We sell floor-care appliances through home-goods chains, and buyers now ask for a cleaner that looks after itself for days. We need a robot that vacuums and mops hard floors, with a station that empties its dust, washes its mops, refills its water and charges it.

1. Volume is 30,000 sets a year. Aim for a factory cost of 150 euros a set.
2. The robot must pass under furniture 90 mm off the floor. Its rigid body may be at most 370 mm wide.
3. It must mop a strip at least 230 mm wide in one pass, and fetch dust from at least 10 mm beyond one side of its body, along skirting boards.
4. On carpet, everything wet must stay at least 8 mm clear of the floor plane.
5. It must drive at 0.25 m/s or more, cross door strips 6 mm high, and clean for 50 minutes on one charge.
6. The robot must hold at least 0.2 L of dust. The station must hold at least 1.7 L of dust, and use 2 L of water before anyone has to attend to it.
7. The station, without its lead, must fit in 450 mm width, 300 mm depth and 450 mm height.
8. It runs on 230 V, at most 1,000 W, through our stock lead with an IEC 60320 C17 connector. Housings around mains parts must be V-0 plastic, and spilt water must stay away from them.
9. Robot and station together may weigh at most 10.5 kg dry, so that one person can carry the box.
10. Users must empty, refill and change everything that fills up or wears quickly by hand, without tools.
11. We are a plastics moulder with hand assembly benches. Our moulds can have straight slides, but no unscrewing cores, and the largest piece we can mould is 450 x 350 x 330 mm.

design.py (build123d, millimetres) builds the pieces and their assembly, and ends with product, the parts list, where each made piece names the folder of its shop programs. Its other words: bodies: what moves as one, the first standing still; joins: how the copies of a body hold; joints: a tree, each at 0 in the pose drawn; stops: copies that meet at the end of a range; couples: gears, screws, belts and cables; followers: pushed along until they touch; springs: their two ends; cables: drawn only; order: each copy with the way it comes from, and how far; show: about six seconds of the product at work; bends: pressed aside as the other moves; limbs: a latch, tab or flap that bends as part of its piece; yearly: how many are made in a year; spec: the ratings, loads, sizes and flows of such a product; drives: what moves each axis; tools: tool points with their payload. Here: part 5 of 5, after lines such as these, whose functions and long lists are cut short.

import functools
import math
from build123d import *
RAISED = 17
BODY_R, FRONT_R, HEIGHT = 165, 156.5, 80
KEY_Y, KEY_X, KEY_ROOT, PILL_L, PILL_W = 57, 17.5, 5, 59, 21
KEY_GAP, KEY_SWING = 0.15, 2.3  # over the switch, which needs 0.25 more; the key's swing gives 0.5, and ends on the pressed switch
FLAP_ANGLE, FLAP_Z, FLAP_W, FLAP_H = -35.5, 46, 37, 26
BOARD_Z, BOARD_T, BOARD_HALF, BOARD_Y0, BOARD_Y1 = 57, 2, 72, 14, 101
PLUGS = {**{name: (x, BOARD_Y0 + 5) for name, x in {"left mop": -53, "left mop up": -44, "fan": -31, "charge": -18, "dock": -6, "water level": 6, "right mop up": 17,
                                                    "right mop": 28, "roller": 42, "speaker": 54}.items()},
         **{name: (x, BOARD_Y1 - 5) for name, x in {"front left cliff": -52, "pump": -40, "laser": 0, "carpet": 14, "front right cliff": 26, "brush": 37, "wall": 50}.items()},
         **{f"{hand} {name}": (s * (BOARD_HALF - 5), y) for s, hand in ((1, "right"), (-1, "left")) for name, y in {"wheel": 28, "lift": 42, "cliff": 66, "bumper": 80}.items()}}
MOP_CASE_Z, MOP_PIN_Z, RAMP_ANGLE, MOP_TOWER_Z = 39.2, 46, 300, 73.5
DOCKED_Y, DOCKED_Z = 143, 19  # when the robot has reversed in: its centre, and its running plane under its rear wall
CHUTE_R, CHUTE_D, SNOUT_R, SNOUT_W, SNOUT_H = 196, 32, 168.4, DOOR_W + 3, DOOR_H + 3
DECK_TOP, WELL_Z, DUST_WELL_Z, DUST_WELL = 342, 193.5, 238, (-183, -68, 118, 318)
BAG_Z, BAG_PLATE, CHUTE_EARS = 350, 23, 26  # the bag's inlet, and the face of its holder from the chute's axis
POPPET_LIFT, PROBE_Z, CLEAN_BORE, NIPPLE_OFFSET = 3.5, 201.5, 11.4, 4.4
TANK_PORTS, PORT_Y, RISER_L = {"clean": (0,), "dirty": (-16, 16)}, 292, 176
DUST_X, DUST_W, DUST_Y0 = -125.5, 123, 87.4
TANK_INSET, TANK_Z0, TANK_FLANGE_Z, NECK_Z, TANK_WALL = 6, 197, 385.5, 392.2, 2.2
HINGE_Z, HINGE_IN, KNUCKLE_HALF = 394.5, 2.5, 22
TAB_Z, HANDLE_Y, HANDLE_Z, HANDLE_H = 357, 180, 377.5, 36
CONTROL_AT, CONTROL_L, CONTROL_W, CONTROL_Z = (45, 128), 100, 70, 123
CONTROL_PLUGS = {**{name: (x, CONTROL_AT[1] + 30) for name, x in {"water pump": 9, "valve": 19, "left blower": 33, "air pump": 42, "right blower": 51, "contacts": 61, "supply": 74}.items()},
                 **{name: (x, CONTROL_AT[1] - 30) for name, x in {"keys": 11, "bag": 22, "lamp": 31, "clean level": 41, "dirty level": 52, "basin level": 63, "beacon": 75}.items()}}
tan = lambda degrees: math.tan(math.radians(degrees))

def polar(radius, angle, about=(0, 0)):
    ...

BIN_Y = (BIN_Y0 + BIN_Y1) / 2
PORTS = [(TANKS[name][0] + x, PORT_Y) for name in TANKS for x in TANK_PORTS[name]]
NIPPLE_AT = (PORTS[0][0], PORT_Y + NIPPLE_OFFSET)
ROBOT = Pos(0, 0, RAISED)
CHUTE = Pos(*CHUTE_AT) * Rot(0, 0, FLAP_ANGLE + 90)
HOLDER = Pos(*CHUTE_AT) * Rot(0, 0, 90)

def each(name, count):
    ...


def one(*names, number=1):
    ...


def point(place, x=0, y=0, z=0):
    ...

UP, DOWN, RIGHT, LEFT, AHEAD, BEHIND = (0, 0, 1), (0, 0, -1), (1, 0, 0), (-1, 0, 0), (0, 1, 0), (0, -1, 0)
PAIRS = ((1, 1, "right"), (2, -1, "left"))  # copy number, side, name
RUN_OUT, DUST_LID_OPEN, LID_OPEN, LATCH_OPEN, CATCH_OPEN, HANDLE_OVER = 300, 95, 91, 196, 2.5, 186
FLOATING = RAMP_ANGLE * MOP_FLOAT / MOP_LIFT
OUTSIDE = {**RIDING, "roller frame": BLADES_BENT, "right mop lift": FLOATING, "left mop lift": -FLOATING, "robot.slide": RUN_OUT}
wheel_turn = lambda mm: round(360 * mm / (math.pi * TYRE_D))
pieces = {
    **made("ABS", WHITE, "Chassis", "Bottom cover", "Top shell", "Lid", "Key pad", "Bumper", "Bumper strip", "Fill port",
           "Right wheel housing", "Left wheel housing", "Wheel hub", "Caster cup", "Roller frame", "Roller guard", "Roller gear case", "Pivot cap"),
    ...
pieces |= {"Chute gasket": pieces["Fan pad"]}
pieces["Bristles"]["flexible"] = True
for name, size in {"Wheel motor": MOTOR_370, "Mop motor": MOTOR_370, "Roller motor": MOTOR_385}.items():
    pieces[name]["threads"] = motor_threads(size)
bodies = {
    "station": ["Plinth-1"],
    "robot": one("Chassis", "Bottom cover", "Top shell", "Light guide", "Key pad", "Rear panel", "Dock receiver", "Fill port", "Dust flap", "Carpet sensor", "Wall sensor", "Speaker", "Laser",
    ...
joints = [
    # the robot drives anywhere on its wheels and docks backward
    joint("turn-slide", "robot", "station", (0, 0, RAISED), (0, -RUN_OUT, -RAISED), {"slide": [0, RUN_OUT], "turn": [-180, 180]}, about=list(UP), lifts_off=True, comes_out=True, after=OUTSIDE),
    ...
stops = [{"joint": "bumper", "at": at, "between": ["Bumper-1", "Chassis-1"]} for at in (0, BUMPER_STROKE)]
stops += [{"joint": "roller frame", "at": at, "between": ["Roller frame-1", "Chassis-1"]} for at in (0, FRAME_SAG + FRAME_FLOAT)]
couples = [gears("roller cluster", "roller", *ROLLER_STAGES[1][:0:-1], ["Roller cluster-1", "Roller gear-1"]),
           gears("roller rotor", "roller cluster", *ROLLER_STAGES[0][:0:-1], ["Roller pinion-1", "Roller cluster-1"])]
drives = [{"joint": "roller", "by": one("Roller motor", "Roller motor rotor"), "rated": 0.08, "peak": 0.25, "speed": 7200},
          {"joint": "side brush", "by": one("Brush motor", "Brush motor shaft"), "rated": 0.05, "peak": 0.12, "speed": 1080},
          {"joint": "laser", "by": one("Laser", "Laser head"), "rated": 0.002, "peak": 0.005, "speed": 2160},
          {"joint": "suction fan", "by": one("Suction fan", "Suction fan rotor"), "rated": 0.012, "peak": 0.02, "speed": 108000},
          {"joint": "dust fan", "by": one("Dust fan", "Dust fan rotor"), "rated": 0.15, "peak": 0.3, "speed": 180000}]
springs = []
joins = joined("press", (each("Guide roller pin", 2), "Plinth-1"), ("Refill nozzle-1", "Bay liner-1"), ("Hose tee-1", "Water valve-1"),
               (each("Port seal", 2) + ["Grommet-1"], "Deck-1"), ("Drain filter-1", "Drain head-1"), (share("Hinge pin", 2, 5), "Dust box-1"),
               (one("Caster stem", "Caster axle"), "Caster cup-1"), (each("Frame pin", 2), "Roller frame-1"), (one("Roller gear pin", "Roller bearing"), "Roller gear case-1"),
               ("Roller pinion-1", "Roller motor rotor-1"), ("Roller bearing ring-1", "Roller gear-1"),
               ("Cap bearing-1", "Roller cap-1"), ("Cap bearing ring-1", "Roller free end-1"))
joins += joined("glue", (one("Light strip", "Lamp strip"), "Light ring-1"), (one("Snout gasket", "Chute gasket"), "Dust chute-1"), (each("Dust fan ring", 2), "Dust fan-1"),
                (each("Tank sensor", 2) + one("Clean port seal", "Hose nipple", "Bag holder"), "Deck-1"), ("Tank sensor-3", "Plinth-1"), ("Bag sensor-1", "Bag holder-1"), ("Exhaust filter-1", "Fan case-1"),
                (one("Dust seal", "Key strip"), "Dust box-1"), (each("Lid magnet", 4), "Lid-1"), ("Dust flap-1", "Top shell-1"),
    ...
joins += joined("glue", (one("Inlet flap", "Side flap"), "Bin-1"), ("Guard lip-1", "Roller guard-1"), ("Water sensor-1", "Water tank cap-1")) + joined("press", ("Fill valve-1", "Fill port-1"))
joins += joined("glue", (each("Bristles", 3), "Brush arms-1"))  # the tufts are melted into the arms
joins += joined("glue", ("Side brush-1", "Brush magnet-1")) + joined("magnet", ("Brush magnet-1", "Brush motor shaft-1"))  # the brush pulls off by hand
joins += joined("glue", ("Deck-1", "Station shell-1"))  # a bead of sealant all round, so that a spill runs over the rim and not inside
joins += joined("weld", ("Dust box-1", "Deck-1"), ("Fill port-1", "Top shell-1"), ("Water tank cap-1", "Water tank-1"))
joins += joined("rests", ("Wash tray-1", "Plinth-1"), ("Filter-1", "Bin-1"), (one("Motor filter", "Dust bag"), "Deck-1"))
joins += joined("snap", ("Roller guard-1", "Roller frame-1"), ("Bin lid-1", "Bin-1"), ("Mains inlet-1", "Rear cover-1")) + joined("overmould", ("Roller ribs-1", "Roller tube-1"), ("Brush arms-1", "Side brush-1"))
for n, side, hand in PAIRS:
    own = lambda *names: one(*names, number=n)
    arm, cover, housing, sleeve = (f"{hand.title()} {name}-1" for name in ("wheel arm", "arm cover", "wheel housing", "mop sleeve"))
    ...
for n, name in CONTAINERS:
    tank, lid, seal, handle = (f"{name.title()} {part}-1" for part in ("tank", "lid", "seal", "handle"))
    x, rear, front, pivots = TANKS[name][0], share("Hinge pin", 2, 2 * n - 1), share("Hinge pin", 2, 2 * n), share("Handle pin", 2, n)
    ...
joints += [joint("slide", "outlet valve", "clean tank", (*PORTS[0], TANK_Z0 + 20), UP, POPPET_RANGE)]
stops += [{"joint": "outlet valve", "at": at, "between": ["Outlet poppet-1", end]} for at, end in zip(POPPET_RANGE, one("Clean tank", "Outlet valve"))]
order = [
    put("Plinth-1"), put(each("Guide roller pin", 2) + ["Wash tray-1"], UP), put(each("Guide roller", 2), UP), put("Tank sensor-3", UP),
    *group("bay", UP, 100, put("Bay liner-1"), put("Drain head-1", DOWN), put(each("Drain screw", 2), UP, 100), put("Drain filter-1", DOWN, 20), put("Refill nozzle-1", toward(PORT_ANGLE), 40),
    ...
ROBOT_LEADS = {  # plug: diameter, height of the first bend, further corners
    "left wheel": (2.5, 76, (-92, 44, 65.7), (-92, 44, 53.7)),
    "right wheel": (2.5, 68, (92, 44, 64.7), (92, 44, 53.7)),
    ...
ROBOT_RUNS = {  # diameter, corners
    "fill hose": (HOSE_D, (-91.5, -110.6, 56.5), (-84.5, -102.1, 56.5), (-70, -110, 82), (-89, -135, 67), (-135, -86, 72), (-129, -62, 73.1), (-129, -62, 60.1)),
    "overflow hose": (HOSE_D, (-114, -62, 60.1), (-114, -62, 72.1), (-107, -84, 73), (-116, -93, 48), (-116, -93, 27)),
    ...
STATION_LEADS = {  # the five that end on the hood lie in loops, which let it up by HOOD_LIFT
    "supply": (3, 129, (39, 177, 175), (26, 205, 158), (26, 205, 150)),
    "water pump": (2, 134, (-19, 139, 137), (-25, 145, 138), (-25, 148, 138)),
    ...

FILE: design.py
STATION_RUNS = {
    "clean hose": (5.5, (6.5, 296.4, 182.5), (6.5, 296.4, 162.5), (-19, 200, 179), (-19, 200, 159)),
    "valve hose": (5.5, (-31, 200, 159), (-31, 200, 183), (-25, 241, 168), (-25, 241, 156)),
    "refill hose": (5.5, (-25, 248, 156), (-25, 248, 196), (84, 294, 134), (132.8, 303.6, 75.5), (114.4, 281.2, 75.5)),
    "vacuum hose": (5.5, (150.5, 292, 181.7), (150.5, 292, 160.7), (57, 262, 180), (57, 262, 159)),
    "drain hose": (6, (0, 322.5, 41), (0, 322.5, 48), (32, 323, 86), (118.5, 292, 146.7), (118.5, 292, 181.7)),
    "right wash hose": (5.5, (-21, 255, 169), (-21, 255, 185), (-15, 281, 187), (48, 325, 96), (49.1, 317.1, 43), (49.1, 317.1, 41)),
    "left wash hose": (5.5, (-29, 255, 169), (-29, 255, 198), (-49.1, 317.1, 161), (-49.1, 317.1, 41)),
    "mains": (5, (90, 319.9, 142), (90, 281.9, 142), (118, 211, 175), (118, 211, 150)),
    "dust fan": (5, (118, 199, 150), (118, 199, 171), (-47, 160, 165), (-76, 160, 165)),
    "left contact": (1.6, (59.8, 158, 125), (59.8, 158, 127), (45, 180, 173), (16, 234, 162), (-33.5, 317, 114), (-33.5, 317, 85)),
    "right contact": (1.6, (62.2, 158, 125), (62.2, 158, 151), (50, 176, 173), (15, 320, 185), (33.5, 317, 86), (33.5, 317, 85)),
}
LOOSE_WIRES = (dict.fromkeys(("left mop", "right mop", "brush", "roller", "pump", "speaker", "left lift", "right lift", "water pump", "air pump", "left blower", "right blower", "lamp"), 2)
               | dict.fromkeys(("left mop up", "right mop up", "valve"), 3))
MOVING_ENDS = {"right wheel": "right arm", "left wheel": "left arm", "roller": "roller frame"}


def cables(name, body, d, *corners):
    """A hose, a sheathed lead or a bundle of loose wires through its corners, each rounded to three diameters."""
    corners = [Vector(corner) + Vector(0, 0, RAISED * (body == "robot")) for corner in corners]
    legs = [(b - a).normalized() for a, b in zip(corners, corners[1:])]
    across = legs[0].cross(Vector(RIGHT if "lift" in name else AHEAD if abs(legs[0].Y) < 0.9 else UP)).normalized()  # along the plug's row of pins
    through = [(corners[0], legs[0], across)]
    for corner, before, after in zip(corners[1:], legs, legs[1:]):
        reach = 3 * d * tan(before.get_angle(after) / 2)
        turned = across - (before + after) * (across.dot(after) / (1 + before.dot(after)))
        through += [(corner - before * reach, before, across), (corner + after * reach, after, turned)] * (reach > 0.2)
        across = turned
    through.append((corners[-1], legs[-1], across))
    owners = [body] * (len(through) - 2) + [MOVING_ENDS.get(name, body)] * 2
    count = LOOSE_WIRES.get(name, 1)
    size = round(d * {1: 1, 2: 0.5, 3: 0.46}[count], 2)
    finishes = ["clear silicone" if "hose" in name else "black rubber", "red rubber", "yellow rubber"][:count]
    offsets = [polar((d - size) / 2, 360 * k / count) for k in range(count)]
    return [{"d": size, "finish": finish, "through": [[owner, [round(v, 2) for v in at + side * a + way.cross(side) * b], [round(v, 3) for v in way]] for owner, (at, way, side) in zip(owners, through)]}
            for finish, (a, b) in zip(finishes, offsets)]


def looms(body, plugs, board_z, leads, runs):
    from_plugs = {name: (d, (*plugs[name], board_z + BOARD_T), (*plugs[name], bend), *corners) for name, (d, bend, *corners) in leads.items()}
    return [strand for name, run in (from_plugs | runs).items() for strand in cables(name, body, *run)]


product = {
    "name": "Robot vacuum and mop with wash station",
    "yearly": 30000,
    "pieces": pieces, "bodies": bodies, "joins": joins, "joints": joints, "stops": stops, "couples": couples, "springs": springs, "drives": drives,
    "bends": [[tuft, ground] for tuft in each("Bristles", 3) for ground in one("Plinth", "Wash tray")] + [["Bellows-1", "Bin-1"]],
    "followers": [{"joint": f"{hand} lift switch", "between": [f"Lift switch plunger-{n}", f"{hand.title()} wheel arm-1"], "toward": -1} for n, _, hand in PAIRS]
    + [{"joint": "outlet valve", "between": ["Outlet poppet-1", "Deck-1"], "toward": -1}],
    "limbs": [{"name": f"{key} key", "of": "Key pad-1", "box": [[x0, KEY_Y - PILL_W / 2, BOARD_Z], [x1, KEY_Y + PILL_W / 2, HEIGHT]], "at": point(ROBOT, side * KEY_ROOT, KEY_Y, HEIGHT - 0.8),
               "axis": [0, side, 0], "range": [0, KEY_SWING]} for key, side in (("start", -1), ("home", 1)) for x0, x1 in [sorted((side * KEY_ROOT, side * PILL_L / 2))]]
    + [{"name": "dust catch", "of": "Dust lid-1", "box": [[-KNUCKLE_HALF - 1, DUST_Y0 - 4, TAB_Z - 1], [KNUCKLE_HALF + 1, DUST_Y0 + 2, HINGE_Z - 1]], "at": [DUST_X, DUST_Y0 - 1.6, HINGE_Z - 1],
        "axis": list(LEFT), "range": [0, CATCH_OPEN]}],
    "tools": [{"on": "Bin-1", "at": point(ROBOT, 0, BIN_Y, 45), "payload_kg": 0.3}],
    # Robot. Rails: 14.4 V from the battery ("battery plus", "battery minus", "thermistor") through a 10 A fuse and a power switch, which the start key turns on and the controller holds;
    #   5 V 3 A and 3.3 V 0.8 A from the main board's converters, which the pack or the station feeds;
    #   20 V from the charging plates ("left charge", "right charge") to the step-down charger, 1.6 A up to 16.8 V.
    #   14.4 V: a DRV8870 bridge each for the wheel motors (1 A at most, with their 3.3 V Hall encoders in the same cable), mop motors (1 A), roller motor (2 A) and side brush motor (0.5 A),
    #   the last four with their current read by the controller; the suction fan's own driver (2.1 A, speed set and read by the controller); a switch for the drip pump (0.1 A).
    #   5 V: laser scanner (0.3 A), speaker amplifier, key lamps. 3.3 V: controller, gyroscope, navigation computer with Wi-Fi, and, to inputs of the controller,
    #   four cliff sensors, two bumper sensors, two lift switches, two sensors for the raised mops, wall, carpet and water level sensors, and the two-way link to the dock. Each cable is named for its plug.
    #   Stopping: on either key, a lift switch, a cliff or the bumper, the controller shorts all motors through their bridges. It has no stop button and no brakes.
    # Station. Rails: 230 V from the inlet ("mains") to the fused supply, whose relay feeds the dust fan (3.5 A, "dust fan"); 20 V 3.25 A from the supply ("supply"); 5 V and 3.3 V on the board.
    #   20 V, a switch each: water pump, air pump (0.25 A each), the valve's two coils (0.1 A each), two blowers (0.6 A each), the relay, and the charging contacts (1.5 A, live only once the robot is sensed on them).
    #   5 V: lamp, key strip, beacon with its receiver, bag sensor, and level sensors for both tanks and the basin.
    "cables": looms("robot", PLUGS, BOARD_Z, ROBOT_LEADS, ROBOT_RUNS) + looms("station", CONTROL_PLUGS, CONTROL_Z, STATION_LEADS, STATION_RUNS),
    "order": order,
    "show": [
        {"move": {**OUTSIDE, "right wheel": wheel_turn(RUN_OUT), "left wheel": wheel_turn(RUN_OUT), "caster wheel": 1430, "laser": 1440}, "seconds": 2},
        {"move": {"robot.turn": 180, "right wheel": wheel_turn(RUN_OUT - math.pi * 110), "left wheel": wheel_turn(RUN_OUT + math.pi * 110), "caster": 90, "side brush": 1800, "roller": 2880,
                  "right mop": 1440, "left mop": -1440, "laser": 3600, "suction fan": 3600}, "seconds": 3, "steady": True},
        {"move": {"right mop lift": RAMP_ANGLE, "left mop lift": -RAMP_ANGLE, "right mop": 1440 + FLOATING - RAMP_ANGLE, "left mop": RAMP_ANGLE - FLOATING - 1440,
                  "dust catch": CATCH_OPEN, "dust fan": 1440}, "seconds": 0.8},
        {"move": {"dust lid": 70}, "seconds": 0.6},
    ],

    "spec": {"grams": 9300,
             "volts": 230, "watts": 850, "hot": dict.fromkeys(each("Drying blower", 2), 55),
             "flows": [{"of": "water", "bar": 0.02, "in": [PORTS[0][0] + 11.5, PORT_Y, TANK_Z0 + 14.2], "out": [*NIPPLE_AT, WELL_Z - 9], "open": {"outlet valve": 0}, "shut": {"outlet valve": -POPPET_LIFT}, "bore": 3},
                       {"of": "water", "bar": 0.05, "in": [*PORTS[1], WELL_Z - 11], "out": [*PORTS[1], TANK_Z0 + RISER_L], "bore": 4},
                       {"of": "air", "bar": 0.2, "in": point(CHUTE, 0, SNOUT_R + 2 - CHUTE_R, FLAP_Z + DOCKED_Z), "out": point(HOLDER, 0, 2 - BAG_PLATE, BAG_Z), "bore": 16}]},
}
